**Kick-off: board-handling robot for flatbed printers**

Display and packaging printers still feed rigid boards by hand, with two people per machine. We will build them a robot arm on a pedestal that carries a vacuum fork.

**Work**
- Boards up to 2,500 x 1,250 mm and 21 kg, picked and laid at 900 to 1,200 mm above the floor. Some go onto an alignment table that slants up to 45° in any direction.
- Stations may stand anywhere round the robot.
- Six boards a minute, laid within ±1 mm, two shifts a day.
- Payload 120 kg at the tool flange, gripper included. Reach 2,701 mm from the vertical turning axis to the wrist centre.

**Site**
- Anchored foot within 1,200 x 1,200 mm.
- At most 1,500 kg with pedestal and fork. It is moved by a forklift with 120 x 50 mm forks.
- Print hall, up to 45 °C, with paper dust: IP54.

**Interfaces**
- Tool flange to ISO 9409-1-125, since customers change grippers.
- The control cabinet is a separate project. It supplies 400 V three-phase drive channels and 24 V. The hall has air at 6 bar. All lines arrive along the floor behind the robot.

**Business**
- 300 a year.
- Production cost up to €35,000, cabinet excluded.
- We are a medium-sized machine builder. In house and nearby we have turning, milling, grinding, gear cutting, sheet-metal work, welding, plastics moulding, painting and electronics assembly. We also buy from iron, steel and light-alloy foundries, forges, extruders, rubber moulders and the usual catalogues for drives, bearings, hydraulics and pneumatics.

Please return with a layout, the sizing of every axis, and an open list of what remains to be proven.

## Design

**What the boards ask of the arm**

The slanted table settles the number of axes. A four-axis palletizer with parallel rods is cheaper, but it keeps its gripper level. A gantry with this reach all round would need a frame about 5.4 m wide. I take six axes in series.

Link arm and forearm are 1,150 and 1,220 mm long, with the forearm 115 above the elbow. A2 stands 330 in front of A1 and stops 5° above level. The reach is 330 + 1,150 cos 5° + √(1,220² + 115²) = 2,701 mm. A 450 mm pedestal puts A2 at 1,095 mm, the height of the work.

The worst payload is the 55 kg fork with a 65 kg board, centred about 0.8 m in front of A5. That is 120 x 9.81 x 0.8 = 940 N m on A5, and on A4 when the hand is bent square.

**Holding the arm up**

Stretched out, the payload alone loads A2 with 120 x 9.81 x 3.17 = 3,700 N m. With the arm's own weight I estimate 9,200 N m. A 28 N m motor on a ratio of 231 gives 5,500 N m lasting after 15% of losses, and the reducer is rated 7,000. Larger drives would cost more and add mass, so a counterbalance helps.

A steel spring for 29 to 45 kN over 195 mm stores 12 kJ. At 800 MPa that takes about 48 kg of wire. A hydropneumatic cylinder weighs about 40 kg complete. Its 63.5 bore and 40 rod leave 1,910 mm², so it pulls 29 kN at 150 bar and 45 kN at 235. It pulls on a crank pin 186 mm from A2. With the arm upright the lever is about 1 mm; at the front end it is 183 mm, or 8,200 N m.

The cylinder lies outside the link arm, so it pulls 280 mm beside A2's main bearings: 8 to 13 kN m at rest. The column's tail carries the rear pin. A 14 mm wall closes the tail into a box.

**Six axes, two motor sizes**

The cost aim favours few variants: three motors of 28 N m and three of 9 N m, of which only A2's differs, by its brake. One millimetre at 3.67 m is about one arc minute, so I buy cycloidal reducers with preloaded main bearings rather than planetary ones.

| Axis | Needed, N m | Lasting / peak, N m |
|---|---|---|
| A1 | about 6,200 for 0.4 s at each end of the planned swing (estimate: 1,300 kg m² x 4.8 rad/s²) | 4,900 / 9,000 |
| A2 | 5,100 after the counterbalance, but 6,400 with the arm folded right in (estimates) | 5,500 / 13,000 |
| A3 | 3,600: payload 2,380, wrist and arm the rest | 4,000 / 8,000 |
| A4 | about 970 with the hand's own weight | 1,000 / 1,800 |
| A5 | about 970 | 1,050 / 1,800 |
| A6 | inertia of about 25 kg m² with a 21 kg board | 600 / 1,000, so 24 rad/s² lasting |

On A2 the 40 N m brake of the other large motors would hold 40 x 231 = 9,200 N m. That just carries the whole arm should the gas be lost, with only the reducer's friction to spare, and is too little against a falling arm. I want at least 1.3 x 9,200 / 231 = 52 N m, so A2's motor is a variant with a brake of 55 N m. It holds 12,700 N m, 1.38 times the arm.

**Turning past a full circle**

Stations all round need more than 360°. A fixed stop with this 60° cam and a 60° block would end A1 at ±120°. Here the cam drags a loose ring until its tab meets the base. The ring adds 67° each way, so the range is ±185° with 2° to spare. Polyurethane buffers on steel cores take 7 kJ at A1, against an estimated 6.3 kJ.

**Keeping weight behind the wrist**

Motors for A5 and A6 at the hand would put 21 kg about 2.4 m from A2, or 490 N m. The A4 and A5 motors therefore stand behind the elbow and drive through tubular shafts, and the A6 motor lies inside the forearm. Three nested shafts enter the wrist. Bevel gears turn the A5 and A6 drives, and three 21-tooth spur gears carry A6 round the A5 joint.

**Iron below, aluminium beyond the elbow**

At 300 a year, sand casting gives closed, hollow shapes without the price of dies. Base, column, link arm and wrist neck are ductile iron. Arm housing, gear housing and swing housing are A356. The forearm's shell, about 875 long, 800 round and 14 thick, weighs 26 kg in aluminium and 70 in iron. The difference would cost A2 some 630 N m. The neck stays iron because it is slim. The castings get machining stock on their seats, and draft where the skin stays as cast.

The pedestal is welded from cut plate and folded shells, and its top is milled afterwards. A2's peak torque adds 2 x 13,000 / (8 x 0.413) = 7.9 kN to the worst of eight M24 bolts. Sixteen M20 anchors hold the 1,040 mm floor plate. Folded brackets on the base take the forks in windows 170 x 73.

**A fork that leaves payload for the board**

When A1 swings at 120°/s fully stretched, the board's centre is at 3.67 m and feels 16 m/s². At a friction of 0.5 the cups need 21 x (9.8 + 16.1/0.5) = 880 N. A 40 mm cup with a 37 mm mouth holds 64.5 N at 0.6 bar. Doubling the force asks for 28 cups. I fit 30, five on each of six tines, which hold 1,930 N.

The tines are an aluminium extrusion with cup rail and screw ports in one section. At 1,800 a year this saves welding and brackets. Steel tube of the same 76 x 3 size would add 3.9 kg a tine, or 23 kg of lost payload. The beam is a folded and welded 3 mm aluminium box. The comb of bar and tines is screwed in, so the ejectors stay accessible.

**Cables, air and the tool hose**

The harness passes A1 in a tube of 92 mm bore and A3 in one of 62. It lies along the axes for 580 and 450 mm, so it twists 185/0.58 = 319°/m and 144/0.45 = 320°/m; I choose cables that bear 330. It has no plugs at the joints.

Outside, a 35 mm hose carries the bus and the ejectors' compressed air to the hand. A rotary feed-through passes them across A6, so only A4 and A5 wind the hose. Its free length is 1,620 mm; I estimate the worst pose needs 1,440.

**Bought parts**

Motors, reducers, bevel gears, bearings, accumulators, valves, feed-through, cups and ejectors are bought.

**Assembly and service**

Pedestal, base with A1 reducer, and column come first, then link arm, arm housing and counterbalance. The harness is laid before the wrist goes on. The wrist's neck and gear housing are built up on the bench with the A6 motor, which is plugged in before they are screwed to the forearm. Swing housing, the A4 and A5 motors, fork and covers follow, then the gear oil, the counterbalance's oil pressure and mastering. Each axis has a gauge cartridge whose pin finds a notch. Oil plugs, the filling valve and the resolver box are reached from outside.

**Check against the brief**

- Payload 120 kg: met on lasting torque at A3 and A6. Not shown at A4 and A5, where 970 N m is an estimate close to their 1,000 and 1,050: the masses and their centres must be worked out. A1 exceeds its lasting torque in the ramps, but stays under its peak. Missed at A2 with the arm folded right in, where I estimate 6,400 N m against 5,500 lasting. The motor can pass through that pose and also rest in it, where the losses help: 6,400 x 0.85 / 231 = 24 of its 28 N m. Steady movement there would overheat it, so I ask the cabinet's project for a limit, not agreed yet: the control must watch A2's mean torque and pause the arm in time.
- Reach: met, 2,701 mm.
- Board size and weight: met on holding force, 1,930 N against 880 at full speed, or about 1,200 if the 4.8 rad/s² ramp is added. For that last the cups hold only 1.6 times the need, not the double I sized for, and a board could fly off. I therefore ask for a second limit: with the arm stretched out it may ramp A1 at 2.2 rad/s² at most, which needs 960 N and makes such a swing half a second longer. The cups span 1,575 x 1,000 mm; the sag of a large board beyond them is to be tested.
- Heights of 900 to 1,200 mm: met with the fork level; with A2 at -60°, A3 at 123 and 101° puts the cups at 891 and 1,212 mm.
- 45° table: met in one direction; at 0, -90, 114, -180, -21 and 0° (A1 to A6) the fork slopes 45° with the board's centre 1,055 mm up. The other directions are to be worked out, then tested.
- Stations all round: met, 370°.
- Six boards a minute: to be tested; the moves are planned at 6.6 s.
- ±1 mm, two-shift duty and IP54: to be tested.
- Foot: met, 1,040 of 1,200 mm. Mass: met, 1,349 of 1,500 kg, estimated. Forklift: met, 120 x 50 mm forks in 170 x 73 windows.
- 45 °C: to be tested; I estimate 310 bar at 55 °C in a quick stroke, close under the 340 bar relief valve. With A2's front buffer crushed it is 330 even before such heat, and about 365 with it. The valve then opens, as it must to spare the 350 bar accumulators, so the oil pressure must be checked and restored after such a blow. The motors' lasting torque must still be worked out for 45 °C.
- Flange and supplies: met, six M10 on a 125 mm circle; 400 V, 24 V and air enter at the back of the base.
- €35,000: not costed. Two motor sizes, sand castings, the extruded tines and the welded pedestal serve it.

Weak spots still open:
- The counterbalance loads A2's bearings sideways, by 21 kN m at A1's peak torque; the reducer's maker must confirm that they bear it.
- With A4 at -350° and A5 at +125° the tool hose bends to about 43 mm radius at its clamp, tighter than advised; the clamp must move, or the control bar that pose.
- Small casting voids are possible in the link arm's lug and the wrist neck. These can't stay, as either part could break and drop its load: both drawings must order the foundry to feed or chill these places and to check each casting there by ultrasound.
- Strength and life of the large castings are still to be calculated before release, and then tested.

design.py (build123d, millimetres) builds the pieces and their assembly, and ends with product, the parts list, where each made piece names the folder of its shop programs. Its other words: bodies: what moves as one, the first standing still; joins: how the copies of a body hold; joints: a tree, each at 0 in the pose drawn; stops: copies that meet at the end of a range; loops: pins that close a linkage; couples: gears, screws, belts and cables; followers: pushed along until they touch; springs: their two ends; order: each copy with the way it comes from, and how far; show: about six seconds of the product at work; stands: false if it is held, hung or bolted down; mounted: what a wall, door or bench holds; pushed: stays until it is moved on; yearly: how many are made in a year; spec: the ratings, loads, sizes and flows of such a product; drives: what moves each axis; tools: tool points with their payload; harnesses: wires and cables with their ends, holds and runs, cut to length. Part 1 of 7:

FILE: design.py
"""Six-axis robot of 120 kg payload and 2,701 mm reach on a pedestal, with a six-tine vacuum fork for print boards."""
import math
from types import SimpleNamespace as Sizes
from typing import NamedTuple

from build123d import *


class Holes(NamedTuple):
    """Holes at points of a plane whose z looks out of the metal. kind: drill, ream or tap; sink: diameter and depth of a counterbore; fine: a fine pitch; cone: another drill point than the usual."""
    plane: Plane
    points: list
    d: float
    depth: float
    kind: str = "drill"
    through: bool = False
    sink: tuple = (0, 0)
    fine: float = 0
    cone: float = 0

    @property
    def pitch(self):
        return (self.fine or PITCH[self.d]) if self.kind == "tap" else 0


class Flange(NamedTuple):
    """A flange of a sheet piece, folded up by a right angle along the edge from a to b; corners and cut-outs are (along the edge, beyond the bend)."""
    a: tuple
    b: tuple
    corners: list
    cutouts: tuple = ()


def polar(radius, angle):
    return radius * math.cos(math.radians(angle)), radius * math.sin(math.radians(angle))


def circle_of(radius, count, start=0.0):
    return [polar(radius, start + 360 * k / count) for k in range(count)]


def grid(xs, ys):
    return [(x, y) for x in xs for y in ys]


def oblong(x0, x1, y0, y1, r=0):
    return [(x0, y0, r), (x1, y0, r), (x1, y1, r), (x0, y1, r)]


def fourfold(corners):
    """An outline from its first eighth, mirrored about the diagonal and turned four times."""
    quarter = corners + [(y, x, *r) for x, y, *r in reversed(corners)]
    return [(x * c - y * s, x * s + y * c, *r) for c, s in ((1, 0), (0, 1), (-1, 0), (0, -1)) for x, y, *r in quarter]


def facing(way, x=0.0, y=0.0, z=0.0):
    """The plane through a point that looks along an axis. Its own x is the piece's x (y where it looks along x)."""
    normal = [0, 0, 0]
    normal["xyz".index(way[1])] = 1 if way[0] == "+" else -1
    return Plane((x, y, z), x_dir=(0, 1, 0) if way[1] == "x" else (1, 0, 0), z_dir=normal)


def turned(angle, x, y, *r):
    return *polar(math.hypot(x, y), angle + math.degrees(math.atan2(y, x))), *r


def apex(base, first, second):
    """The corner of a triangle whose base runs from the origin along x, from the lengths of its sides."""
    return polar(first, math.degrees(math.acos((base ** 2 + first ** 2 - second ** 2) / (2 * base * first))))


def arc(radius, start, end):
    """An arc about the origin between two angles, as corners of an outline."""
    return [polar(radius, start), (*polar(radius / polar(1, (end - start) / 2)[0], (start + end) / 2), radius), polar(radius, end)]


def radial(plane, angle, radius):
    """The plane that looks outward at an angle and a radius of another."""
    return Plane(plane.location * Rot(0, 0, angle) * facing("+x", radius).location)


def oil_way(plane, angle, outside, inside, gallery=0):
    """A plug's thread, and the gallery under it if the wall is thick, from one radius to another in a plane."""
    mouth, length = radial(plane, angle, outside), outside - inside + 1
    port = Holes(mouth, [(0, 0)], 14, 16 if gallery else length, "tap", not gallery)
    return (port, Holes(mouth.offset(-port.depth), [(0, 0)], gallery, length - port.depth, through=True)) if gallery else (port,)


def notch(plane, at=(0, 0)):
    """The cone in which the pin of a gauge cartridge finds its lowest point."""
    return Holes(plane, [at], 8, 1, cone=118)


def buffer_seat(axis, plane, angle, radius, side, draft=0):
    """The screws of a block buffer whose middle lies at an angle and a radius of a plane. Its seat is on the counter-clockwise side (1) or the other (-1)."""
    seat = plane.location * Rot(0, 0, angle) * Pos(radius, side * BUFFERS[axis].length / 2) * Rot(side * (90 - draft), 0, 0)
    return Holes(Plane(seat), grid((-12, 12), (0,)), 6, 14, "tap")


def between_buffers(axis, half, r0, r1, grown=0, corner=2):
    """The plan of a block on +x, between two block buffers whose middles lie so many degrees to each side."""
    side = [turned(half, r, grown - BUFFERS[axis].length / 2, corner) for r in (r1 + grown, r0 - grown)]
    return [(x, -y, r) for x, y, r in side[::-1]] + side


def headed_pin(room):
    """An idler's pin for a gear room of that height, with a thread for a puller and a vent."""
    top = room - IDLER_PIN_GAP
    thread = Holes(facing("+z", z=top), [(0, 0)], 6, 12, "tap")
    return Sizes(profile=[*IDLER_PIN, (IDLER_PIN[-1][0], top), (0, top)], thread=thread, vent=Holes(thread.plane, thread.points, 5, top - IDLER_PIN[0][1], through=True))


# Axes. In each link's frame x runs forward along it, y to the robot's left.
PEDESTAL_H = 450
SHOULDER_OUT, SHOULDER_UP, LINK_LENGTH, ELBOW_UP, FOREARM, HAND = 330, 645, 1150, 115, 1220, 215
POSE = {"A1": 53, "A2": -103, "A3": 132, "A4": -157, "A5": 62, "A6": 20}
LIMITS = {"A1": (-185, 185), "A2": (-140, -5), "A3": (-120, 168), "A4": (-350, 350), "A5": (-125, 125), "A6": (-350, 350)}
WRIST_ZERO = 180  # at the zero of A4 the side gears lie to the left, and both ends of the tool hose on one side of the arm
# Mastering: at these angles the sprung pin of an axis's gauge cartridge stands in a notch of the next link. The works measure what is left over, and the resolver board keeps it
MASTERING = {"A1": -64, "A2": -60, "A3": 84, "A4": 0, "A5": 0, "A6": 0}
GAUGE, WRIST_GAUGE, GAUGE_GAP = Sizes(d=10, nose=40, length=70), Sizes(d=8, nose=1, length=30), 2.5
GAUGE_POSTS = {"A4": (189, 114), "A6": (180, 89.5)}  # angle and radius of a pin hole in the reducer's flange
GAUGE_POST = [(0, -10), (3.5, -10), (4.01, -9.5), (4.01, 0), (6.5, 0), (8, 1.5), (8, 28), (7, 29), (0, 29)]
GAUGE_POST_THREAD = Holes(facing("+x", 8, 0, 22), [(0, 0)], WRIST_GAUGE.d, 16, "tap", True)
# End stops: 2 degrees past their ranges A1 to A3 meet buffers that have metal behind them. A block buffer is polyurethane round a steel crush core; it gives two thirds of its length
# at 4 kN a mm of thickness, and is changed after such a blow. At full speed the stretched, loaded arm and the rotor bring 6.3 kJ to the buffer of A1 and, falling, 4.9 kJ to that of A2
BUFFERS = {"A1": Sizes(thick=25, length=105, kj=7), "A2": Sizes(thick=32, length=60, kj=5.1), "A3": Sizes(thick=25, length=60, kj=4)}
STOP_SPARE, BUFFER_W, BUFFER_BACK, ABUTMENT_DRAFT = 2, 44, 8, 2
STOP_PIN_D, STOP_PIN_LENGTH, STOP_PIN_SUNK = 30, 90, 57

# Standard parts
PITCH = {3: 0.5, 4: 0.7, 5: 0.8, 6: 1, 8: 1.25, 10: 1.5, 12: 1.75, 14: 1.5, 16: 2, 18: 1.5, 20: 2.5, 22: 1.5, 24: 3, 25: 1.5}
CAP_HEAD = {3: (5.5, 2.5), 4: (7, 3), 5: (8.5, 4), 6: (10, 5), 8: (13, 6), 10: (16, 8), 12: (18, 10), 16: (24, 14)}  # ISO 4762: head, key
HEX_HEAD = {8: (13, 5.3), 12: (18, 7.5), 24: (36, 15)}  # ISO 4017: across flats, height
DRILL_POINT, TAP_RUN_OUT, LEAD_IN, EDGE_BREAK = 140, 3, 0.5, 0.3  # degrees; pitches of drilled hole under a thread; chamfers of bores and of rings
CORD, GROOVE_W, GROOVE_DEEP = 2, 2.7, 1.5  # O-rings, ISO 3601: squeezed 25%, groove filled to 78%
LIP_GRIP, SEAT_GRIP, PLUG_SUNK = 0.4, 0.03, 3  # a seal's lip on its shaft; an N7 seat on its ring; a taper plug under its hole's mouth

# Servo motors with brake and resolver: the flange's face is z = 0, with an O-ring's groove round the pilot; the shaft points to -z, the sockets stand on +x.
BIG_MOTOR = Sizes(flange=190, corner=121, thick=16, pilot=180, ring=181, circle=215, hole=13.5, body=160, clip=94, seams=(60, 165), length=222, cap=110, total=240,
                  shaft=32, reach=44, collar=8, key=(10, 3), rotor=96, power=(106, 0, 105), signal=(98, 0, 195))
SMALL_MOTOR = Sizes(flange=116, corner=75, thick=12, pilot=100, ring=101, circle=130, hole=9, body=112, clip=57, seams=(50, 140), length=195, cap=84, total=215,
                    shaft=19, reach=30, collar=4, key=(6, 2.5), rotor=60, power=(78, -17, 150), signal=(78, 17, 160))
MOTOR_PILOT_H, PILOT_PLAY, SOCKET_D, SOCKET_REACH = 3.5, 0.16, 26, 22

# Cycloidal reducers: the carrier's mounting face is z = 0. case, flange: diameter, from, to. bolts: radius, count, thread, first angle.
REDUCERS = {
    "A1": Sizes(carrier=360, length=135, pilot=130, case=(410, 8, 130), flange=(490, 47, 67), case_bolts=(228, 20, 12, 9), carrier_bolts=(150, 16, 16, 0),
                bearing=(392, 30), way=[(50, -5), (50, 20), (63, 20), (63, 135)], shaft=[(52, 22), (62.5, 22), (62.5, 233), (60.045, 233), (60.045, 255), (52, 255)], key=(120, 12, 3, 234, 254)),
    "A2": Sizes(carrier=320, length=130, pilot=100, case=(370, 5, 126), flange=(440, 16, 38), case_bolts=(203, 30, 12, 6), carrier_bolts=(132, 16, 16, 11.25),
                bearing=(352, 28), way=[(28, -5), (28, 130)], shaft=[(0, 16), (16.02, 16), (16.02, -22), (27, -22), (27, 132.5), (0, 132.5)], key=None),
    "A3": Sizes(carrier=260, length=112, pilot=162, case=(290, 5, 108), flange=(344, 16, 36), case_bolts=(159, 30, 10, 6), carrier_bolts=(108, 15, 12, 28),
                bearing=(279, 22), far_seal=8, way=[(48, -5), (48, 96), (35, 96), (35, 112)], shaft=[(38, -36), (45.045, -36), (45.045, -14), (47.5, -14), (47.5, 94), (38, 94)], key=(90, 12, 3, -35, -15)),
    "A4": Sizes(carrier=186, length=112, pilot=72, case=(212, 100, 117), flange=(250, 12, 112), case_bolts=(114, 20, 10, 0), carrier_bolts=(80, 12, 10, 0),
                bearing=(206, 20), way=[(20, -5), (20, 8), (29, 8), (29, 112)], shaft=[(20, 10), (28.5, 10), (28.5, 122), (26.035, 122), (26.035, 138), (20, 138)], key=(52, 8, 3, 123, 137)),
    "A5": Sizes(carrier=126, length=64, pilot=72, case=(160, 5, 62), flange=(200, 42, 56), case_bolts=(90, 16, 8, 11.25), carrier_bolts=(48, 12, 10, 0),
                bearing=(148, 12), way=[(19, -5), (19, 64)], shaft=[(0, -33), (16.03, -33), (16.03, -21), (18.5, -21), (18.5, 65.5), (0, 65.5)], key=(32, 6, 1.5, -32, -22)),
    "A6": Sizes(carrier=120, length=58, pilot=80, case=(146, 4, 56), flange=(192, 13, 25), case_bolts=(85, 12, 8, 15), carrier_bolts=(49, 12, 8, 15),
                bearing=(137, 11), way=[(0, -5), (0, 12), (11, 12), (11, 58)], shaft=[(0, 14), (10.5, 14), (10.5, 68), (6.015, 68), (6.015, 78), (0, 78)], key=(12, 4, 1.5, 69, 77)),
}
# Bores of the O-rings under carriers and cases. The A4 case, the bearing cartridges, the side cover and the cable tubes are set in flange sealant, which isn't drawn
CARRIER_RINGS, CASE_RINGS, A3_TUBE_RING_AT = {"A2": 110, "A3": 170, "A4": 80, "A5": 110}, {"A1": 420, "A6": 152}, 104
REDUCER_COVERS = {"A1": [(63, 138), (197, 138), (197, 130), (204, 130), (204, 142), (72, 142), (72, 152), (63, 152)],
                  "A2": [(0, 133), (177, 133), (177, 126), (184, 126), (184, 137), (0, 137)],
                  "A5": [(0, 66), (30, 66), (30, 76), (59, 76), (75, 66), (75, 62), (79, 62), (79, 68), (61, 79), (0, 79)]}
CARRIER_BOLTS = {a: circle_of(*r.carrier_bolts[:2], r.carrier_bolts[3]) for a, r in REDUCERS.items()}
A3_MOTOR_ANGLE, A3_PIN_ANGLE = -28, 69
CARRIER_BOLTS["A3"] = [polar(REDUCERS["A3"].carrier_bolts[0], A3_MOTOR_ANGLE + 68 + 16 * k) for k in range(15)]  # the pinion takes the rest of the circle
# A5 has ten screws and two pins. At 45 kN a screw (12.9) the oily faces hold 2160 N m by a friction of 0.1; the pins take the rest of the motor's 2470
CARRIER_BOLTS["A5"] = [at for k, at in enumerate(CARRIER_BOLTS["A5"]) if k % 6]
CARRIER_PINS = {"A3": Holes(facing("-z"), [polar(REDUCERS["A3"].carrier_bolts[0], A3_PIN_ANGLE)], 16, 21, "ream"),
                "A5": Holes(facing("-z"), circle_of(REDUCERS["A5"].carrier_bolts[0], 2), 12, 15, "ream"),
                "A6": Holes(facing("-z"), [polar(REDUCERS["A6"].carrier_bolts[0], 30)], 6, 10, "ream")}
CASE_BOLTS = {a: circle_of(*r.case_bolts[:2], r.case_bolts[3]) for a, r in REDUCERS.items()}
BIG_MOTOR_BOLTS, SMALL_MOTOR_BOLTS = circle_of(BIG_MOTOR.circle / 2, 4, 45), circle_of(SMALL_MOTOR.circle / 2, 4, 45)

# Gears and keys. Spur gears: module, teeth, face, bore, hub (diameter, length), key (width, height over the shaft).
BACKLASH, KEY_PLAY = 0.2, 0.3
MOTOR_PINION = Sizes(m=2.5, z=24, face=22, bore=32, hub=(52, 14), key=BIG_MOTOR.key, screw=Holes(facing("+y", 0, 26, 29), [(0, 0)], 6, 10.5, "tap", True))  # 14 m/s at full speed
A1_PINION = Sizes(m=2.5, z=24, face=22, bore=32, hub=(52, 30), key=BIG_MOTOR.key, screw=Holes(facing("+y", 0, 26, 42), [(0, 0)], 6, 10.5, "tap", True))  # 14 m/s at full speed
A1_WHEEL = Sizes(m=2.5, z=104, face=22, bore=120, hub=None, key=(12, 3))
A3_WHEEL = Sizes(m=2.5, z=60, face=22, bore=90, hub=None, key=(12, 3))
A4_WHEEL = Sizes(m=2, z=65, face=16, bore=52, hub=None, key=(8, 3))
A5_WHEEL = Sizes(m=2, z=65, face=16, bore=35, hub=(46, 2), key=(6, 1.5))
SIDE_WHEEL = Sizes(m=2.5, z=21, face=14, bore=17, hub=(26, 7), key=(5, 2))  # 12 m/s at full speed
# Small gears that dip in oil can't span the centres of the A3 stage and of the side gears: an idler does, on a needle cage between two thrust washers. Its pin is pressed 0.04 into a blind hole
IDLER, IDLER_WASHER_T, IDLER_PIN_SEAT = Sizes(m=2.5, z=21, face=18, bore=26, hub=None, key=None), 1.5, [(19.96, 16)]
IDLER_PIN = [(0, -16), (9, -16), (10, -14.5), (10, 21.4), (16, 21.4)]  # up to its head. It bottoms, and leaves the gear 0.4 of end play
IDLER_PIN_GAP = 0.5  # from the head to the A3 motor's face or the side cover, which shut the pin in
WRIST_PINION = Sizes(m=2, z=20, face=18)
BIG_MITRE = Sizes(m=2, z=32, key=(6, 1.5), blank=[(16, 25), (23.4, 25), (25.3, 23.1), (33.4, 30.6), (28, 36), (22, 36), (22, 37), (16, 37)])
SMALL_MITRE = Sizes(m=2, z=21, key=(4, 1.5), blank=[(6, 14), (10, 14), (10, 16), (14.7, 16), (16.4, 14.3), (22.4, 19.6), (18, 24), (6, 24)])
RATIOS = {"A1": 50, "A2": 231, "A3": 88, "A4": 41, "A5": 45, "A6": 101}  # of the reducers alone

# Base
FOOT_PLAN = fourfold([(348, 95, 20), (377, 112, 12), (377, 248, 18)])
FOOT_H, BOLT_PAD_H, BASE_H, DECK_UNDER, RING_SEAT_R = 27, 31, 215, 185, 184
BELL = [(0, 20), (342, 20), (342, FOOT_H + 1), (306, 40, 40), (229, BASE_H - 7), (223, BASE_H - 4), (RING_SEAT_R, BASE_H - 4), (RING_SEAT_R, BASE_H), (0, BASE_H)]
BELL_ROOM = [(0, -1), (303, -1), (218, DECK_UNDER + 3, 20), (172, DECK_UNDER + 3), (170, DECK_UNDER), (0, DECK_UNDER)]
BOX_REAR, BOX_FRONT, BOX_HALF, BOX_H, BOX_LEAN, BOX_WALL = -463, -262, 150, 315, 4, 12
BOX_FACE = Plane((BOX_REAR, 0, 0), x_dir=(0, -1, 0), z_dir=(-polar(1, BOX_LEAN)[0], 0, polar(1, BOX_LEAN)[1]))
BOX_OPENING = oblong(-105, 105, 50, 275, 20)
BASE_BOLTS = Holes(facing("+z", z=BOLT_PAD_H), fourfold([(336, 240)]), 26, BOLT_PAD_H, through=True)
BASE_PINS = Holes(facing("-z"), [(0, -326), (0, 326)], 20, 18, "ream")
BASE_BORE = facing("+z", z=BASE_H), [(REDUCERS["A1"].pilot, BASE_H - DECK_UNDER)]
A1_CARRIER_HOLES = Holes(facing("-z", z=DECK_UNDER), CARRIER_BOLTS["A1"], 17.5, BASE_H - DECK_UNDER, through=True)
BOX_HOLES = Holes(BOX_FACE, grid((-120, 120), (40, 162, 285)), 6, 13, "tap")
POCKET_PAD, POCKET_PAD_H = (112, 204, 302, 374), 50
POCKET_BOLTS = [(160, 322), (160, 356)]
POCKET_HOLES = Holes(facing("+z", z=POCKET_PAD_H), [(sx * x, sy * y) for sx, sy in grid((-1, 1), (-1, 1)) for x, y in POCKET_BOLTS], 12, 25.5, "tap")
BASE_CLAMP_HOLES = Holes(facing("-z", z=DECK_UNDER), [(-118, 0)], 8, 14, "tap")
A1_GAUGE_R = 285
A1_NOTCH = notch(facing("+z", z=BOX_H), (-A1_GAUGE_R, 0))
DRAIN_ANGLE, DRAIN_R, DRAIN_PAD_R, DRAIN_DROP, DRAIN_RING = -33.75, 165, 248, 17, 12  # A1 drains from the floor of its reducer, through the carrier and the deck
A1_DRAIN = oil_way(facing("+z", z=BASE_H - DRAIN_DROP), DRAIN_ANGLE, DRAIN_PAD_R + 1, DRAIN_R + 3, 8)
A1_DRAIN_PORT = Holes(facing("+z", z=BASE_H), [polar(DRAIN_R, DRAIN_ANGLE)], 10, DRAIN_DROP + 6)

# A1 turns more than once round: a cam under the column, with a block buffer at each end, drags a ring along by its lug until the tab under the lug meets an abutment of the base
# The lug is a strut 144 long: the blow enters it 20 above the abutment, a slope of 0.14 that the buffer's friction holds down. The tab's ends are parallel, so the ring takes 50 of the 100 kN
STOP_DECK, A1_STOP_R, CAM_HALF, LUG_HALF, TAB_HALF = facing("+z", z=BASE_H - 4), 235, 30, 30, 86
STOP_SWING = LIMITS["A1"][1] + STOP_SPARE - 180 + CAM_HALF + LUG_HALF
TAB_SIDE = [(-180, TAB_HALF), (-247, TAB_HALF, 2), (-258, 36, 40)]
STOP_RING = Sizes(t=9.53, inside=2 * RING_SEAT_R + 0.6, outside=430, tab=TAB_SIDE + [(x, -y, *r) for x, y, *r in TAB_SIDE[::-1]])
RING_LUG = Sizes(t=25.4, corners=between_buffers("A1", LUG_HALF, A1_STOP_R - BUFFER_W / 2, 253), cutouts=[])
CAM_ENDS = between_buffers("A1", CAM_HALF, A1_STOP_R - BUFFER_W / 2, A1_STOP_R + BUFFER_W / 2)
STOP_CAM = Sizes(t=38, corners=[*CAM_ENDS[:2], (254, -54, 20), (254, 54, 20), *CAM_ENDS[2:]], cutouts=[])
STOP_CAM_HOLES = Holes(facing("+z", z=STOP_CAM.t), [CASE_BOLTS["A1"][0], CASE_BOLTS["A1"][-1]], 13.5, STOP_CAM.t, through=True, sink=(20, 13))
STOP_CAM_PIN = Holes(facing("-z"), [(REDUCERS["A1"].case_bolts[0], 0)], 16, 22, "ream")  # blind, so that the dowel is shut in under the column
A1_BUFFER_SEATS = [buffer_seat("A1", STOP_CAM_HOLES.plane.offset(-BUFFERS["A1"].thick / 2), s * CAM_HALF, A1_STOP_R, -s) for s in (1, -1)]

# Forklift pockets: a foot and an upright with a window. The robot's weight puts 90 MPa on a foot at its bolts, a quarter of the yield stress
POCKET_UPRIGHT = [(0, 0), (68, 0), (68, 8, 10), (124, 37, 10), (124, 150, 12), (-94, 150, 12), (-94, 37, 10), (0, 23, 10)]
POCKET_WINDOW = oblong(-70, 100, 57, 130, 10)
POCKET = Sizes(t=12.7, r=16, corners=[(116, 306, 8), (174, 306), (174, 374), (116, 374, 8)], cutouts=[],
               flanges=[Flange((174, 306), (174, 374), POCKET_UPRIGHT, [POCKET_WINDOW])])
POCKET_MIRRORED = Sizes(t=POCKET.t, r=POCKET.r, corners=[(x, -y, *r) for x, y, *r in POCKET.corners[::-1]], cutouts=[],
                        flanges=[Flange((174, -374), (174, -306), [(68 - u, v, *r) for u, v, *r in POCKET_UPRIGHT[1::-1] + POCKET_UPRIGHT[:1:-1]],
                                        [[(68 - u, v, r) for u, v, r in POCKET_WINDOW[::-1]]])])
POCKET_FEET = [Holes(facing("-z"), [(x, s * y) for x, y in POCKET_BOLTS], 13.5, POCKET.t, through=True) for s in (-1, 1)]

# Pedestal: two plates and two folded half shells, welded; the top is then milled flat
PEDESTAL_HALF, PEDESTAL_FACE, TOP_PLATE_T, FLOOR_PLATE_T, SHELL_T, SHELL_R = 438, 198, 30, 19.05, 6.35, 10
SHELL_H, SHELL_GAP = PEDESTAL_H - TOP_PLATE_T - FLOOR_PLATE_T, 0.02
TOP_PLATE = Sizes(t=TOP_PLATE_T, corners=fourfold([(PEDESTAL_HALF - 3, PEDESTAL_FACE - 1, 16)]), cutouts=[(0, 0, 520)])
FLOOR_PLATE = Sizes(t=FLOOR_PLATE_T, corners=fourfold([(520, 235, 30)]), cutouts=[(0, 0, 700)])
TOP_PLATE_HOLES = [Holes(facing("+z", z=TOP_PLATE_T), BASE_BOLTS.points, 24, TOP_PLATE_T, "tap", True), Holes(facing("+z", z=TOP_PLATE_T), BASE_PINS.points, 20, TOP_PLATE_T, "ream", True)]
ANCHOR_HOLES = Holes(facing("+z", z=FLOOR_PLATE_T), fourfold([(482, 120), (412, 286)]), 22, FLOOR_PLATE_T, through=True)  # sixteen M20 anchors

# Rotating column: parted at y = 0
RIM_R, RIM_UNDER, NOTCHES, NOTCH_W, NOTCH_H, NOTCH_DEEP = 248, 282, 20, 32, 42, 14
COLUMN_FOOT = [(0, RIM_UNDER), (RIM_R, RIM_UNDER), (RIM_R, 364), (RIM_R - 3, 367), (RIM_R - 3, 392, 24), (0, 425)]
CHEEK_PLANE = Plane((0, 0, 0), x_dir=(0, 0, 1), z_dir=(0, 1, 0))  # rows: height, x from, x to, -, y, fullness
CHEEK_ROWS = [(340, -120, 205, 0, 150, 0.7), (385, -180, 292, 0, 222, 0.7), (430, -175, 390, 0, 210, 0.8), (480, -150, 462, 0, 204, 0.84), (560, -85, 518, 0, 197, 0.86),
              (645, 0, 533, 0, 188, 0.88), (720, 86, 520, 0, 178, 0.88), (790, 168, 477, 0, 165, 0.88), (830, 230, 426, 0, 146, 0.86), (850, 295, 365, 0, 100, 0.8)]
CHEEK_ROOM = slice(1, 8)
OUTRIGGER_PLANE = Plane((0, 0, 0), x_dir=(1, 0, 0), z_dir=(0, -1, 0))
# The outrigger grows out of the cheek, sweeps round the A1 motor and tapers into the boss of the counterbalance's pin.
OUTRIGGER_ROWS = [  # inner wall (x, y); outer wall (x below, x above, y); z below and above; rounding below and above
    ((130, 8), (150, 150, 130), (400, 684), (24, 12)), ((93, -12), (-20, 135, 180), (395, 681), (24, 12)), ((54, -64), (-90, 80, 170), (405, 676), (24, 12)),
    ((-48, -132), (-140, 0, 166), (420, 669), (24, 12)), ((-130, -132), (-200, -150, 173), (442, 659), (24, 12)), ((-225, -132), (-270, -270, 153), (465, 652), (24, 12)),
    ((-280, -132), (-366, -366, 121), (484, 646), (22, 14)), ((-304, -139), (-446, -446, 48), (494, 642), (24, 20)), ((-320, -158), (-446, -446, -52), (498, 636), (30, 28)),
    ((-329, -200), (-441, -441, -165), (504, 626), (34, 34)), ((-333, -240), (-438, -438, -240), (510, 620), (31, 31)), ((-336, -322), (-434, -434, -322), (516, 614), (29, 29))]
OUTRIGGER_CROWN, TAIL_ROOM = 0.05, slice(5, 11)
TUB_PLAN = [(72, -7, 10), (66, 40, 40), (10, 150, 20), (-150, 153, 280), (-268, 128, 20), (-268, -112, 20), (-65, -112, 25), (39, -49, 25)]
CHEEK_ROOM_PLAN = [(87, 24), (600, 24), (600, 300), (-45, 300), (85, 46)]
TUB_FLOOR, COLUMN_WALL = 505, 16
BULKHEAD, BULKHEAD_T, BULKHEAD_HOLE_D = facing("-x", TUB_PLAN[4][0], 10, 575), 14, 70  # the tub's rear wall closes the tail's box against the counterbalance's pull; the core passes its hole
WINDOW_PLANE = Plane((-402, 50, 0), x_dir=polar(1, 240), z_dir=polar(1, 150))
TAIL_WINDOW = [(-82, 620, 3), (-62, 588, 10), (-40, 524, 15), (2, 522, 20), (62, 530, 6), (90, 568, -5), (70, 610, 3), (8, 616, 19), (-46, 619, 14)]  # along the wall, height, the wall's bulge
WINDOW_LIP = [(-22, 0), (-8, 0), (4, 16)]  # from the wall outward: depth, flare
SUMP = [(0, RIM_UNDER - 1), (200, RIM_UNDER - 1), (200, 304), (212, 310), (212, 372, 14), (0, 396)]
GEAR_ROOM_R, DECK_TOP, GEAR_ROOF = 139, 404, 489
GEAR_ROOM_PLAN = [(92, 20), (92, 184, 20), (-30, 170, 100), (-100, 136, 30), (-150, 92), (-238, 56, 50), (-238, -60, 50), (-170, -112, 40), (-62, -112, 20), (20, -60, 20)]
A1_MOTOR_SEAT = facing("+z", x=-160, z=508)
A2_FACE = facing("-y", SHOULDER_OUT, -2, SHOULDER_UP)
A2_MOTOR_SEAT = facing("+y", SHOULDER_OUT, 28, SHOULDER_UP)
CUP_R, A2_FACE_D = 154, 324
PIVOT = facing("-y", -385, -322, 565)  # the counterbalance's rear pin
PIVOT_BOSS_D, PIN_SEAT = 98, [(50, 70)]
RIM_LUG = [(-90, oblong(-200, -60, 354, 392, 4)), (-272, oblong(-158, -92, 368, 388, 4))]  # the pad of A1's mastering gauge
GAUGE_HOLE = Holes(facing("+z", z=390), [polar(A1_GAUGE_R, 180 + MASTERING["A1"])], GAUGE.d, 25, "tap", True)
DECK_BOSS_HOLE = Holes(facing("+y", y=122), [(-184, -414)], 8, 12, "tap")
SHELF, SHELF_TOP = (-404, -272, 205), 650
CHEEK_HOLES = Holes(facing("+y", y=212), grid((6, 116), (-566, -458)), 12, 16, "tap")
RIM_HOLES = Holes(facing("-z", z=RIM_UNDER), CASE_BOLTS["A1"], 12, 26, "tap")
A1_CASE_SEAT = facing("-z", z=RIM_UNDER), [(REDUCERS["A1"].case[0], 28)]
A1_MOTOR_BORE = A1_MOTOR_SEAT, [(BIG_MOTOR.pilot, 4), (140, 20)]
A1_MOTOR_HOLES = Holes(A1_MOTOR_SEAT, BIG_MOTOR_BOLTS, 12, 20, "tap")
TUB_PAD = facing("+z", z=A1_MOTOR_SEAT.origin.Z)
A1_SEAL_BORE = facing("-z", z=GEAR_ROOF), [(120, 12), (104, 20)]
A2_PILOT_BORE = A2_FACE, [(REDUCERS["A2"].pilot, 36)]
A2_MOTOR_BORE = A2_MOTOR_SEAT, [(BIG_MOTOR.pilot, 4)]
A2_MOTOR_HOLES = Holes(A2_MOTOR_SEAT, BIG_MOTOR_BOLTS, 12, 20, "tap")
SHOULDER_COVER_HOLES = Holes(A2_MOTOR_SEAT, [polar(134, a) for a in (0, 90, -112.5)], 5, 12, "tap")
A2_CARRIER_HOLES = Holes(A2_FACE, CARRIER_BOLTS["A2"], 17.5, 30, through=True)
A2_STOP_R, A2_BUFFER_AT, A2_GAUGE_AT = 243, -90, 62
A2_BUFFER_LEVEL = A2_FACE.offset(18)
A2_BUFFER_SEAT = buffer_seat("A2", A2_BUFFER_LEVEL, A2_BUFFER_AT, A2_STOP_R + 3, -1, ABUTMENT_DRAFT)
A2_REAR_LEVEL, A2_REAR_LEAN = facing("-y", 7, -165, 606), 39  # the link arm's flank meets the rear buffer end on
A2_REAR_BUFFER_HOLE = Holes(Plane(radial(A2_REAR_LEVEL, A2_REAR_LEAN, 0).location * Rot(-ABUTMENT_DRAFT, 0, 0)), [(0, 0)], 20, 34, "tap")
A2_NOTCH = notch(A2_FACE, polar(A2_STOP_R, -MASTERING["A2"] - A2_GAUGE_AT))
BRACKET_HOLES, BRACKET_FLAT = Holes(facing("+z", z=646), grid((-205, -165), (152,)), 8, 14, "tap"), oblong(-232, -140, 100, 190)
SHELF_HOLES = Holes(facing("+z", z=SHELF_TOP), grid((-380, -296), (-170, -70)), 6, 12, "tap")
SHELF_TIE_HOLE = Holes(SHELF_HOLES.plane, [(-284, -192)], 8.5, 30, through=True)  # holds the casting on the mill
POST_REACH, POST_FOOT, POST_SCREWS = 78, 7, grid((0,), (-17, 17))  # of the clamps that hold the harness on an axis
TUB_CLAMP_HOLES = Holes(Plane(TUB_PAD.location * Rot(0, 0, -90) * Pos(-POST_REACH)), POST_SCREWS, 6, 11, "tap")
WALL_CLAMP_HOLE, RIM_CLAMP_HOLE = Holes(facing("-y", y=-140), [(-185, 560)], 8, 14, "tap"), Holes(facing("-y", y=-240), [(165, 366)], 8, 14, "tap")
A1_OIL_HOLE = Holes(TUB_PAD, [(-42, 96)], 18, 19, "tap", True)
A1_LEVEL_WAY = oil_way(A1_MOTOR_SEAT.offset(-54), 145, 122, 85, 8)  # the oil just wets the centre gear
A2_OIL_WAYS = [oil_way(A2_FACE.offset(-15), angle, r, REDUCERS["A2"].pilot / 2, 12) for angle, r in ((90, 206), (-67.5, 219))]  # fill and drain

# Link arm: parted at z = 0. Rows: x, y from, y to, half the width, fullness.
LINK_ROWS = [(x, y0, y1, -half, half, full) for x, y0, y1, half, full in (
    (-10, -262, -70, 196, 0.7), (120, -304, -72, 192, 0.76), (260, -322, -108, 160, 0.8), (400, -334, -140, 138, 0.82), (560, -344, -162, 124, 0.82),
    (750, -350, -178, 116, 0.82), (930, -346, -172, 122, 0.82), (1050, -330, -156, 144, 0.8), (1160, -292, -150, 158, 0.72))]
LINK_WALL = 13
LINK_FOOT, LINK_HEAD = facing("+y", y=-40), facing("+y", LINK_LENGTH, -132)
FOOT_DOME = [(0, 0), (222, 0), (222, -200, 110), (100, -250, 150), (0, -254)]
HEAD_DOME = [(0, 0), (178, 0), (178, -150, 70), (80, -180, 100), (0, -183)]
FOOT_ROOM = [(0, 40), (180, 40), (180, -34), (208, -46, 8), (208, -190, 98), (98, -236, 136), (0, -240)]
HEAD_ROOM = [(0, 40), (140, 40), (140, -30), (165, -42, 8), (165, -140, 58), (78, -167, 88), (0, -170)]
CRANK = facing("-y", -20, -322, 185)  # the counterbalance's crank pin
CRANK_D, CRANK_LUG = 92, [(-70, -78, 45), (55, -78, 45), (80, 0), (22, 231, 44), (-62, 231, 44), (-102, 0)]
FOOT_LUG = [(120, -110), (252, 0), (238, 142, 23), (100, 170)]
STOP_LUG = [(-150, (-80, 100, -122)), (-275, (0, 70, -112))]  # z: x from, x to, y of the back
GAUGE_EAR = [(-120, (60, 186, -73)), (-234, (60, 130, -68))]
LINK_WINDOW, CABLE_WAY_D = oblong(440, 670, -42, 42, 40), 110  # cable ways
CRANK_FACE = facing("-y", y=CRANK.origin.Y)
FOOT_CLAMP_HOLES, LINK_CLAMP_HOLE = TUB_CLAMP_HOLES._replace(plane=Plane(CRANK_FACE.location * Pos(-POST_REACH))), Holes(facing("-y", y=-358), [(720, 0)], 8, 12, "tap")
HEAD_CLAMP_HOLES = TUB_CLAMP_HOLES._replace(plane=facing("-y", LINK_LENGTH - POST_REACH, -336))
FOOT_SEAT, HEAD_SEAT = (LINK_FOOT, [(REDUCERS["A2"].case[0], 40)]), (LINK_HEAD, [(REDUCERS["A3"].case[0], 36)])
FOOT_HOLES, HEAD_HOLES = Holes(LINK_FOOT, CASE_BOLTS["A2"], 12, 24, "tap"), Holes(LINK_HEAD, CASE_BOLTS["A3"], 10, 21, "tap")
LINK_TIE_HOLES = [Holes(facing("-y", y=y), points, 8.5, 45, through=True) for y, points in (  # each on a cast flat; they hold the casting on the mill
    (-284, [(-20, -130)]), (-278, [(-130, 80)]), (-290, grid((100,), (-125, 125))), (-314, grid((LINK_LENGTH,), (-90, 90))))]
A3_STOP_R, A3_STOP_Y, A3_MIDDLE = 215, -145, sum(LIMITS["A3"]) / 2
A2_PIN_LEAD, A3_PIN_LEAD = (math.degrees(math.asin((BUFFERS[a].length + STOP_PIN_D) / 2 / r)) for a, r in (("A2", A2_STOP_R), ("A3", A3_STOP_R)))  # from a pin to the middle of the buffer that it touches
A2_STOP_SEAT = Plane(LINK_FOOT.location * Pos(*polar(A2_STOP_R, -LIMITS["A2"][1] - STOP_SPARE - A2_BUFFER_AT - A2_PIN_LEAD))), [(STOP_PIN_D - SEAT_GRIP, STOP_PIN_SUNK)]
A3_STOP_SEAT, STOP_BOSS_D = (facing("+y", LINK_LENGTH - A3_STOP_R, -166), A2_STOP_SEAT[1]), 58
A2_GAUGE_HOLE = Holes(LINK_FOOT, [polar(A2_STOP_R, A2_GAUGE_AT)], GAUGE.d, 30, "tap", True)
A3_NOTCH = notch(radial(facing("-y", LINK_LENGTH, A3_STOP_Y), A3_MIDDLE - MASTERING["A3"], HEAD_DOME[1][0]))
LINK_EARTH_HOLE = Holes(CRANK_FACE, [(-20, -58)], 6, 12, "tap")

# Hydropneumatic counterbalance: 63.5 bore, 40 rod; 150 bar and 29 kN with the link arm upright, up to 235 bar and 45 kN at the end of its 195 stroke.
# A quick stroke gives 280 bar, and 310 at 55 C; the relief valve opens at 340. Oil is pumped in, bled and let down through the filling valve.
# With the front buffer of A2 crushed flat, at +6.4 degrees, the stroke is 230 and the oil at 260 bar (330 if quick), and the piston is still 11 from the gland.
# The eye pulls 280 beside the main bearings of A2: 8 to 13 kN m at rest, and 21 kN m at the peak torque of A1.
# Its pieces lie along z from the rear pin
EYE_R, EYE_W, EYE_SHANK, EYE_GAP, EYE_DRAFT = 58, 54, 80, 3, 1.2
EYE_BORE = facing("+z", z=EYE_W), [(80 - SEAT_GRIP, 41), (70, EYE_W)]
EYE_THREAD = Holes(facing("+x", EYE_SHANK), [(0, EYE_W / 2)], 22, 29.5, "tap")
PIVOT_PIN = [(0, -68), (24, -68), (25.04, -66), (25.04, 0), (28, 0), (28, 16), (20.01, 16), (20.01, 42.5), (19, 43.5), (0, 43.5)]
PIVOT_THREAD = Holes(facing("+z", z=PIVOT_PIN[-1][1]), [(0, 0)], 10, 20, "tap")
BARREL_D, BARREL_WALL, BARREL_FROM, BARREL_TO, SEAL_T = 76.2, 6.35, 98.5, 360.5, 1.5
SHIM_T = 1.5  # one pitch: the shim is peeled until the tight eye stands square to the accumulators
CAP_BACK, BARREL_LEAD = EYE_SHANK + SHIM_T, (1.5, 4)  # the piston seal's lead-in, ISO 7425
END_CAP = [(0, 53), (10, 53), (11, 54), (11, 75.5), (9.8, 75.5), (9.8, CAP_BACK), (62, CAP_BACK), (62, 103), (38.2, 103), (38.2, 97), (0, 97)]
TIE_BOLTS = circle_of(50, 4, 45)
END_CAP_THREADS = Holes(facing("+z", z=END_CAP[7][1]), TIE_BOLTS, 12, END_CAP[7][1] - CAP_BACK, "tap", True)
END_CAP_PORT = Holes(facing("+x", END_CAP[6][0], 0, 89), [(0, 0)], 8, 9, "tap", fine=1)  # a breather for the dry side of the piston
END_CAP_VENTS = Holes(END_CAP_PORT.plane, [(0, 0)], 3, 35), Holes(facing("+z", z=END_CAP[-1][1]), [(29.5, 0)], 2.5, 8)
HEAD_AT, HEAD_T, GALLERY_AT, GLAND_SHOULDER = 346, 50.8, 29, 41
HEAD_DROP, HEAD_HALF, ACCUMULATOR_DROP, ACCUMULATOR_ASIDE = 188, 74, 160, 48  # the two accumulators hang side by side under the barrel
HEAD_SIDE = [(52, 52, 12), (-50, 52, 40), (-128, HEAD_HALF, 20), (-HEAD_DROP, HEAD_HALF, 12)]
HEAD_PLAN = HEAD_SIDE + [(x, -y, r) for x, y, r in HEAD_SIDE[::-1]]
HEAD_BORE, GLAND_BORE = (facing("-z"), [(76.4, BARREL_TO + SEAL_T - HEAD_AT), (64, GLAND_SHOULDER)]), (facing("-z", z=GLAND_SHOULDER), [(52, HEAD_T - GLAND_SHOULDER)])
# The bronze gland guides the rod. It goes in from the oil's side, so that the pressure holds it on its shoulder; a circlip keeps it there when the oil is let down. Grooves: diameter, from, to
ROD_SEAL_GROOVE, WIPER_GROOVE = (50, 29, 37), (48, 57.5, 61.5)  # the seal's is ISO 5597
GLAND_RING_GROOVE, GLAND_CLIP_GROOVE = (49, 44.5, 44.5 + GROOVE_W), (49, HEAD_T, HEAD_T + 2.15)  # ISO 3601, DIN 471
GLAND_END, GUIDE_R = 63.5, 20.03
ROD_GLAND = [(20.5, 26), (26.5, 26), (29, 28.5), (29, GLAND_SHOULDER), (25.98, GLAND_SHOULDER), (25.98, GLAND_END - 1), (25.4, GLAND_END), (22.5, GLAND_END),
             (22.5, WIPER_GROOVE[1]), (GUIDE_R, WIPER_GROOVE[1]), (GUIDE_R, ROD_SEAL_GROOVE[2]), (20.5, ROD_SEAL_GROOVE[2])]
ROD_SEAL = [(20.2, 0), (24.9, 0), (25.3, -6.5), (24, -7.3), (22.5, -3.5), (21, -7.3), (19.4, -6.5)]  # its lips face the oil
ROD_WIPER = [(20.4, 0), (24.1, 0), (24.1, 3.8), (22.3, 3.8), (20.6, 7), (19.7, 7), (20.4, 3.8)]
CUFF_LENGTH, CUFF_WALL, CUFF_GRIP, FOLDS, FOLD_RADII, FOLD_WALL = 10, 2, 0.2, 10, (23, 42), 1  # the bellows; the clips draw its cuffs onto the gland and the rod
CUFF_BORES = GLAND_BORE[1][0][0], 40
HEAD_TIE_HOLES = Holes(facing("+z", z=HEAD_T), TIE_BOLTS, 13.5, HEAD_T, through=True, sink=(20, 14))
HEAD_PORTS = Holes(facing("-z"), grid((-ACCUMULATOR_DROP,), (-ACCUMULATOR_ASIDE, ACCUMULATOR_ASIDE)), 18, 15, "tap")  # all ports are ISO 9974-1, with a bonded seal on a bare, milled face
HEAD_WAYS = Holes(HEAD_PORTS.plane, HEAD_PORTS.points, 10, GALLERY_AT)
HEAD_GALLERIES = [Holes(facing("+y", -ACCUMULATOR_DROP, HEAD_HALF, GALLERY_AT), [(0, 0)], 12, HEAD_HALF + ACCUMULATOR_ASIDE + 7),
                  Holes(facing("-x", -HEAD_DROP, 0, GALLERY_AT), [(0, 0)], 14, HEAD_DROP - 28, through=True)]
HEAD_END_PORTS = [gallery._replace(d=18, depth=15, kind="tap", through=False) for gallery in HEAD_GALLERIES]
HEAD_VALVE_PORTS = Holes(facing("+z", z=HEAD_T), grid((-122, -84), (0,)), 14, 13, "tap")
PORT_STUD, VALVE_STUD = 14, 12

ROD_LENGTH = 323  # between its shoulders
ROD_FLATS = 36, ROD_LENGTH - 20, 15.875  # across, middle, width. They never meet a seal: the rod goes in with its tapered piston end first
PISTON_ROD = [(0, -29), (10, -29), (11, -28), (11, -6), (9.8, -6), (9.8, 0), (18, 0), (19.98, 6), (19.98, ROD_LENGTH - 1), (19, ROD_LENGTH), (9.8, ROD_LENGTH),
              (9.8, ROD_LENGTH + 4), (11, ROD_LENGTH + 4), (11, ROD_LENGTH + 26), (10, ROD_LENGTH + 27), (0, ROD_LENGTH + 27)]
PISTON = [(0, -30), (31.2, -30), (31.7, -29.5), (31.7, -19), (26.5, -19), (26.5, -11), (31.7, -11), (31.7, -0.5), (31.2, 0), (0, 0)]
PISTON_THREAD = Holes(facing("+z"), [(0, 0)], EYE_THREAD.d, 30, "tap", True)
PISTON_RING, PISTON_PIN_HOLES = 28, Holes(facing("-z", z=PISTON[0][1]), circle_of(20, 2), 6, 7)  # an O-ring under the rod's shoulder; holes for a face spanner
ACCUMULATOR = [(0, -PORT_STUD), (9, -PORT_STUD), (9, 0), (16, 0), (16, 8), (45, 14, 22), (45, 186, 26), (13, 194), (13, 210, 3), (0, 210)]

# Arm housing: parted at y = 0. Rows: x, z from, z to, half the width, fullness.
ARM_PLANE = Plane((0, 0, 0), x_dir=(1, 0, 0), z_dir=(0, -1, 0))
ARM_REAR, ARM_FRONT, CUFF_R, ARM_WALL = -105, 770, 125, 14
ARM_ROWS = [(x, z0, z1, -half, half, full) for x, z0, z1, half, full in (
    (ARM_REAR - 10, 150, 308, 128, 1), (-40, 70, 288, 127, 0.98), (40, -10, 266, 123, 0.9), (150, -52, 257, 120, 0.78), (300, -48, 251, 119, 0.7),
    (480, -18, 244, 119, 0.62), (640, -6, 238, 120, 0.57), (745, -6, 237, 121, 0.56))]
ARM_COLLAR = [(0, 0), (CUFF_R, 0), (CUFF_R, -46, 20), (112, -75), (0, -75)]
ARM_FACE = facing("+x", ARM_FRONT, 0, ELBOW_UP)
A3_FACE = facing("-y", y=-96)
A3_CENTRES = 140
A3_MOTOR_AT = polar(A3_CENTRES, A3_MOTOR_ANGLE)
A3_MOTOR_SEAT = Plane((A3_MOTOR_AT[0], -38, A3_MOTOR_AT[1]), x_dir=(A3_MOTOR_AT[1], 0, -A3_MOTOR_AT[0]), z_dir=(0, 1, 0))
A3_FLOOR, A3_HUB = facing("+y", y=-60), facing("+y", y=-40)
ELBOW_BARREL = [(0, -92), (156, -92, 4), (159, 0), (158, 14, 5), (0, 14)]
A3_GEAR_CASE = [(0, -92), (136, -92, 10), (139, 0), (138, 10, 4), (0, 10)]
ELBOW_CUP_R, A3_MOTOR_CUP_R, A3_CLEAR_R, A3_FACE_D = 145, 126, 182, 264
WRIST_MOTOR_Y, WRIST_MOTOR_Z = 62, 230
PINION_ANGLES = 65, 115
PINION_AT, CARDAN_AT = [polar(WRIST_PINION.m * (WRIST_PINION.z + A4_WHEEL.z) / 2, a) for a in PINION_ANGLES], 699
CONNECTING_SPANS = [Vector(ARM_REAR - CARDAN_AT, math.copysign(WRIST_MOTOR_Y, y) - y, WRIST_MOTOR_Z - ELBOW_UP - z) for y, z in PINION_AT]
WRIST_MOTOR_SEATS = [Plane(Vector(CARDAN_AT, y, ELBOW_UP + z) + span, x_dir=span.cross(Vector(0, 0, 1)), z_dir=span) for (y, z), span in zip(PINION_AT, CONNECTING_SPANS)]  # each motor aims at its pinion
MOTOR_PLATE = [(-125, 166, 16), (0, 163), (125, 166, 16), (125, 296, 16), (0, 303), (-125, 296, 16)]
A3_GEAR_POCKET = A3_FACE, [(REDUCERS["A3"].pilot, 39), (70, 56)]
A3_MOTOR_BORE = A3_MOTOR_SEAT, [(BIG_MOTOR.pilot, 4), (140, 39.5)]
A3_IDLER_AT = turned(90, *apex(A3_CENTRES, *(IDLER.m * (IDLER.z + gear.z) / 2 for gear in (MOTOR_PINION, A3_WHEEL))))
A3_IDLER_SEAT = Plane(A3_MOTOR_SEAT.location * Pos(*A3_IDLER_AT, -A3_MOTOR_BORE[1][1][1])), IDLER_PIN_SEAT
A3_IDLER_PIN = headed_pin(A3_MOTOR_BORE[1][1][1] - MOTOR_PILOT_H)
A3_IDLER_ROOM_D, A3_PINION_WELL = 66, (74, 48)  # diameter, and depth under the motor's seat
A3_MOTOR_HOLES = Holes(A3_MOTOR_SEAT, BIG_MOTOR_BOLTS, 12, 24, "tap")
A3_CARRIER_HOLES = Holes(A3_FLOOR, [(x, -y) for x, y in CARRIER_BOLTS["A3"]], 13.5, 36, through=True, sink=(25, 2.5))  # on washers, 50 kN a screw: 12000 N m by friction
A3_PIN_HOLES = Holes(A3_FACE, [(x, -y) for x, y in CARRIER_PINS["A3"].points], CARRIER_PINS["A3"].d, 20, "ream")
WRIST_MOTOR_BORES = [(seat, [(SMALL_MOTOR.pilot, 5)]) for seat in WRIST_MOTOR_SEATS]
WRIST_MOTOR_HOLES = [Holes(seat, [(x, y) for x, y in SMALL_MOTOR_BOLTS if (x * seat.origin.Y < 0) == inner], 8, depth, "tap", inner) for seat in WRIST_MOTOR_SEATS for inner, depth in ((True, 30), (False, 16))]
ARM_TIE_HOLES = Holes(facing("-x", ARM_REAR - 14, 0, 176), [(35, 0), (-35, 0)], 9, 42, through=True)  # hold the casting on the mill
CUFF_SEAT = ARM_FACE, [(208, 34)]
CUFF_HOLES = Holes(ARM_FACE, CASE_BOLTS["A4"], 10, 23, "tap")
VALVE_HOLES = Holes(facing("+y", y=130), grid((285, 588), (-140, -90)), 8, 16, "tap")
ARM_GLAND_HOLE = Holes(facing("+z", z=262), [(225, 0)], 25, 26, "tap", True)
A3_BUFFER_LEVEL, A3_STOP_HALF = facing("-y", y=A3_STOP_Y), 180 + LIMITS["A3"][0] - A3_MIDDLE - STOP_SPARE - A3_PIN_LEAD
A3_BUFFER_SEATS = [buffer_seat("A3", A3_BUFFER_LEVEL, A3_MIDDLE + s * A3_STOP_HALF, A3_STOP_R, -s, ABUTMENT_DRAFT) for s in (1, -1)]
A3_GAUGE_HOLE = Holes(radial(A3_BUFFER_LEVEL, A3_MIDDLE, 238), [(0, 0)], GAUGE.d, 21, "tap")
A3_GAUGE_WAY = Holes(A3_GAUGE_HOLE.plane, [(0, 0)], 8.5, 52, through=True)
ELBOW_CLAMP_HOLES = TUB_CLAMP_HOLES._replace(plane=Plane(A3_HUB.location * Rot(0, 0, 30) * Pos(-POST_REACH)))
ELBOW_COVER_HOLES = Holes(A3_FLOOR, [polar(127, a) for a in (-90, -172, 140)], 5, 12, "tap")
A3_OIL_WAYS = [oil_way(A3_FACE.offset(-20), angle, 158, REDUCERS["A3"].pilot / 2, 8) for angle in (192, 256)]  # between the carrier's screws
A6_CABLE_WAY = Plane((0, 52, 0), x_dir=(0, 1, 0), z_dir=(polar(1, 52)[0], 0, polar(1, 52)[1]))

# Its ball bearings have C3 clearance. On the turning shafts only the inner rings are pressed, by 0.01, and the outer rings lie in H7 seats. The tube and each cross shaft float in their second bearing
HOUSING_FLOOR, HOUSING_FRONT, HOUSING_REAR = 30, 80, -30
GEAR_HOUSING = [(21, HOUSING_REAR + 4), (50, HOUSING_REAR + 4), (50, HOUSING_REAR), (103.4, HOUSING_REAR), (103.9, HOUSING_REAR + 0.5), (103.9, 0), (CUFF_R, 0), (CUFF_R, HOUSING_FRONT),
                (106, HOUSING_FRONT), (106, HOUSING_FRONT - 6), (100, HOUSING_FRONT - 6), (100, HOUSING_FLOOR), (23.5, HOUSING_FLOOR), (23.5, HOUSING_FLOOR - 7.5), (21, HOUSING_FLOOR - 7.5)]
PINION_ROOM_D = 45.5
# An overhung pinion has the larger bearing next to it, on the bore's step. The rear one lies between the shaft's circlip and a spacer on the bore's circlip. Grooves: diameter, from, to
PINION_FRONT, PINION_REAR, BORE_CLIP, SHAFT_CLIP = Sizes(inside=17, outside=40, width=12), Sizes(outside=35, width=10), (37, 13.4, 15), (16.2, -22.1, -21)
PINION_FRONT_AT, PINION_REAR_AT = HOUSING_FLOOR - PINION_FRONT.width, SHAFT_CLIP[2]
PINION_BORES = [(facing("+z", x, y, HOUSING_FLOOR), [(PINION_FRONT.outside, PINION_FRONT.width), (PINION_REAR.outside, HOUSING_FLOOR - HOUSING_REAR + 1)]) for x, y in PINION_AT]
PINION_SEAL_SEATS = [(facing("-z", x, y, HOUSING_REAR), [(PINION_REAR.outside, 7)]) for x, y in PINION_AT]
HOUSING_HOLES = Holes(facing("+z", z=HOUSING_FRONT), CASE_BOLTS["A4"], 11, HOUSING_FRONT, through=True)
A6_MOTOR_HOLES = Holes(facing("-z", z=HOUSING_REAR), SMALL_MOTOR_BOLTS, 8, 16, "tap")
A4_OIL_HOLES = [Holes(Plane((*polar(CUFF_R, a), 52), x_dir=(0, 0, 1), z_dir=(*polar(1, a), 0)), [(0, 0)], 18, 26, "tap", True, (25, 3)) for a in (189, 279)]
PINION_SHAFTS = {axis: Sizes(pinion=z, clip=SHAFT_CLIP, keys=[(17, 5, 3, -54, -36)],
                             profile=[(0, -57), (7.5, -57), (8.505, -56), (8.505, HOUSING_FLOOR), (11.25, HOUSING_FLOOR), (11.25, z), (22, z), (22, z + WRIST_PINION.face), (0, z + WRIST_PINION.face)])
                 for axis, z in (("A4", 53), ("A5", 32))}
BEARING_SPACER = oblong(14.5, 17.4, 0, 24.5)
# The nested shafts and the cross shafts lie along z from the apex of their bevel gears.
CENTRE_BEARING = Sizes(inside=12, outside=24, inner=17.5, outer=16, end=41.5)
A5_TUBE = Sizes(keys=[(32, 6, 2.5, 26, 36), (35, 6, 2.5, 404, 414)],
                profile=[(12.025, 25), (15.5, 25), (16.03, 25.5), (16.03, 37), (17.505, 37), (17.505, 54), (19.05, 54), (19.05, 401), (17.53, 401), (17.53, 419.5), (17.505, 419.5), (17.505, 426.5), (17, 427),
                         (10.05, 427), (10.05, CENTRE_BEARING.end), (12.025, CENTRE_BEARING.end)])
A6_SHAFT = Sizes(keys=[(12, 4, 2.5, 12, 24), (15, 5, 3, 430, 448)],  # the mitre gear shares the bearing's light fit, so its key drives it, and stands out of it with the shaft's end
                 profile=[(0, 10.5), (5.5, 10.5), (6.005, 11), (6.005, CENTRE_BEARING.end), (7.5, CENTRE_BEARING.end), (8.731, 46), (8.731, 422), (7.505, 422), (7.505, 448.4), (6, 449.9), (0, 449.9)])
CROSS_SHAFT = Sizes(keys=[(12, 4, 2.5, 15, 23), (17, 5, 3, 95, 113)], end=Holes(facing("+z", z=114.5), [(0, 0)], 6, 13, "tap"),
                    profile=[(0, 14), (5.5, 14), (6.015, 14.5), (6.015, 24), (10.5, 24), (10.5, 28), (8.505, 28), (8.505, 114), (8, 114.5), (0, 114.5)])
CARTRIDGE = [(17.5, 28), (23.5, 28), (24.99, 29.5), (24.99, 88), (38, 88), (38, 94), (17.5, 94), (17.5, 83.8), (15, 83.8), (15, 38), (17.5, 38)]  # the mitre's thrust keeps the first bearing on its shoulder
CARTRIDGE_HOLES = Holes(facing("+z", z=94), circle_of(31.5, 4, 45), 5.5, 6, through=True)
CROSS_BEARINGS = 28, 84
CROSS_SPACER = oblong(8.55, 10.5, 0, CROSS_BEARINGS[1] - CARTRIDGE[9][1])  # between the inner rings: the gear's screw clamps through it, not through the balls
CARDAN_HUB, CARDAN_BALL, CARDAN_PIN, CARDAN_SPAN, CARDAN_TUBE = 40, 18, 8, 26, 28  # from the hub's back to the middle of the joint. The tube whirls at 7200 rpm
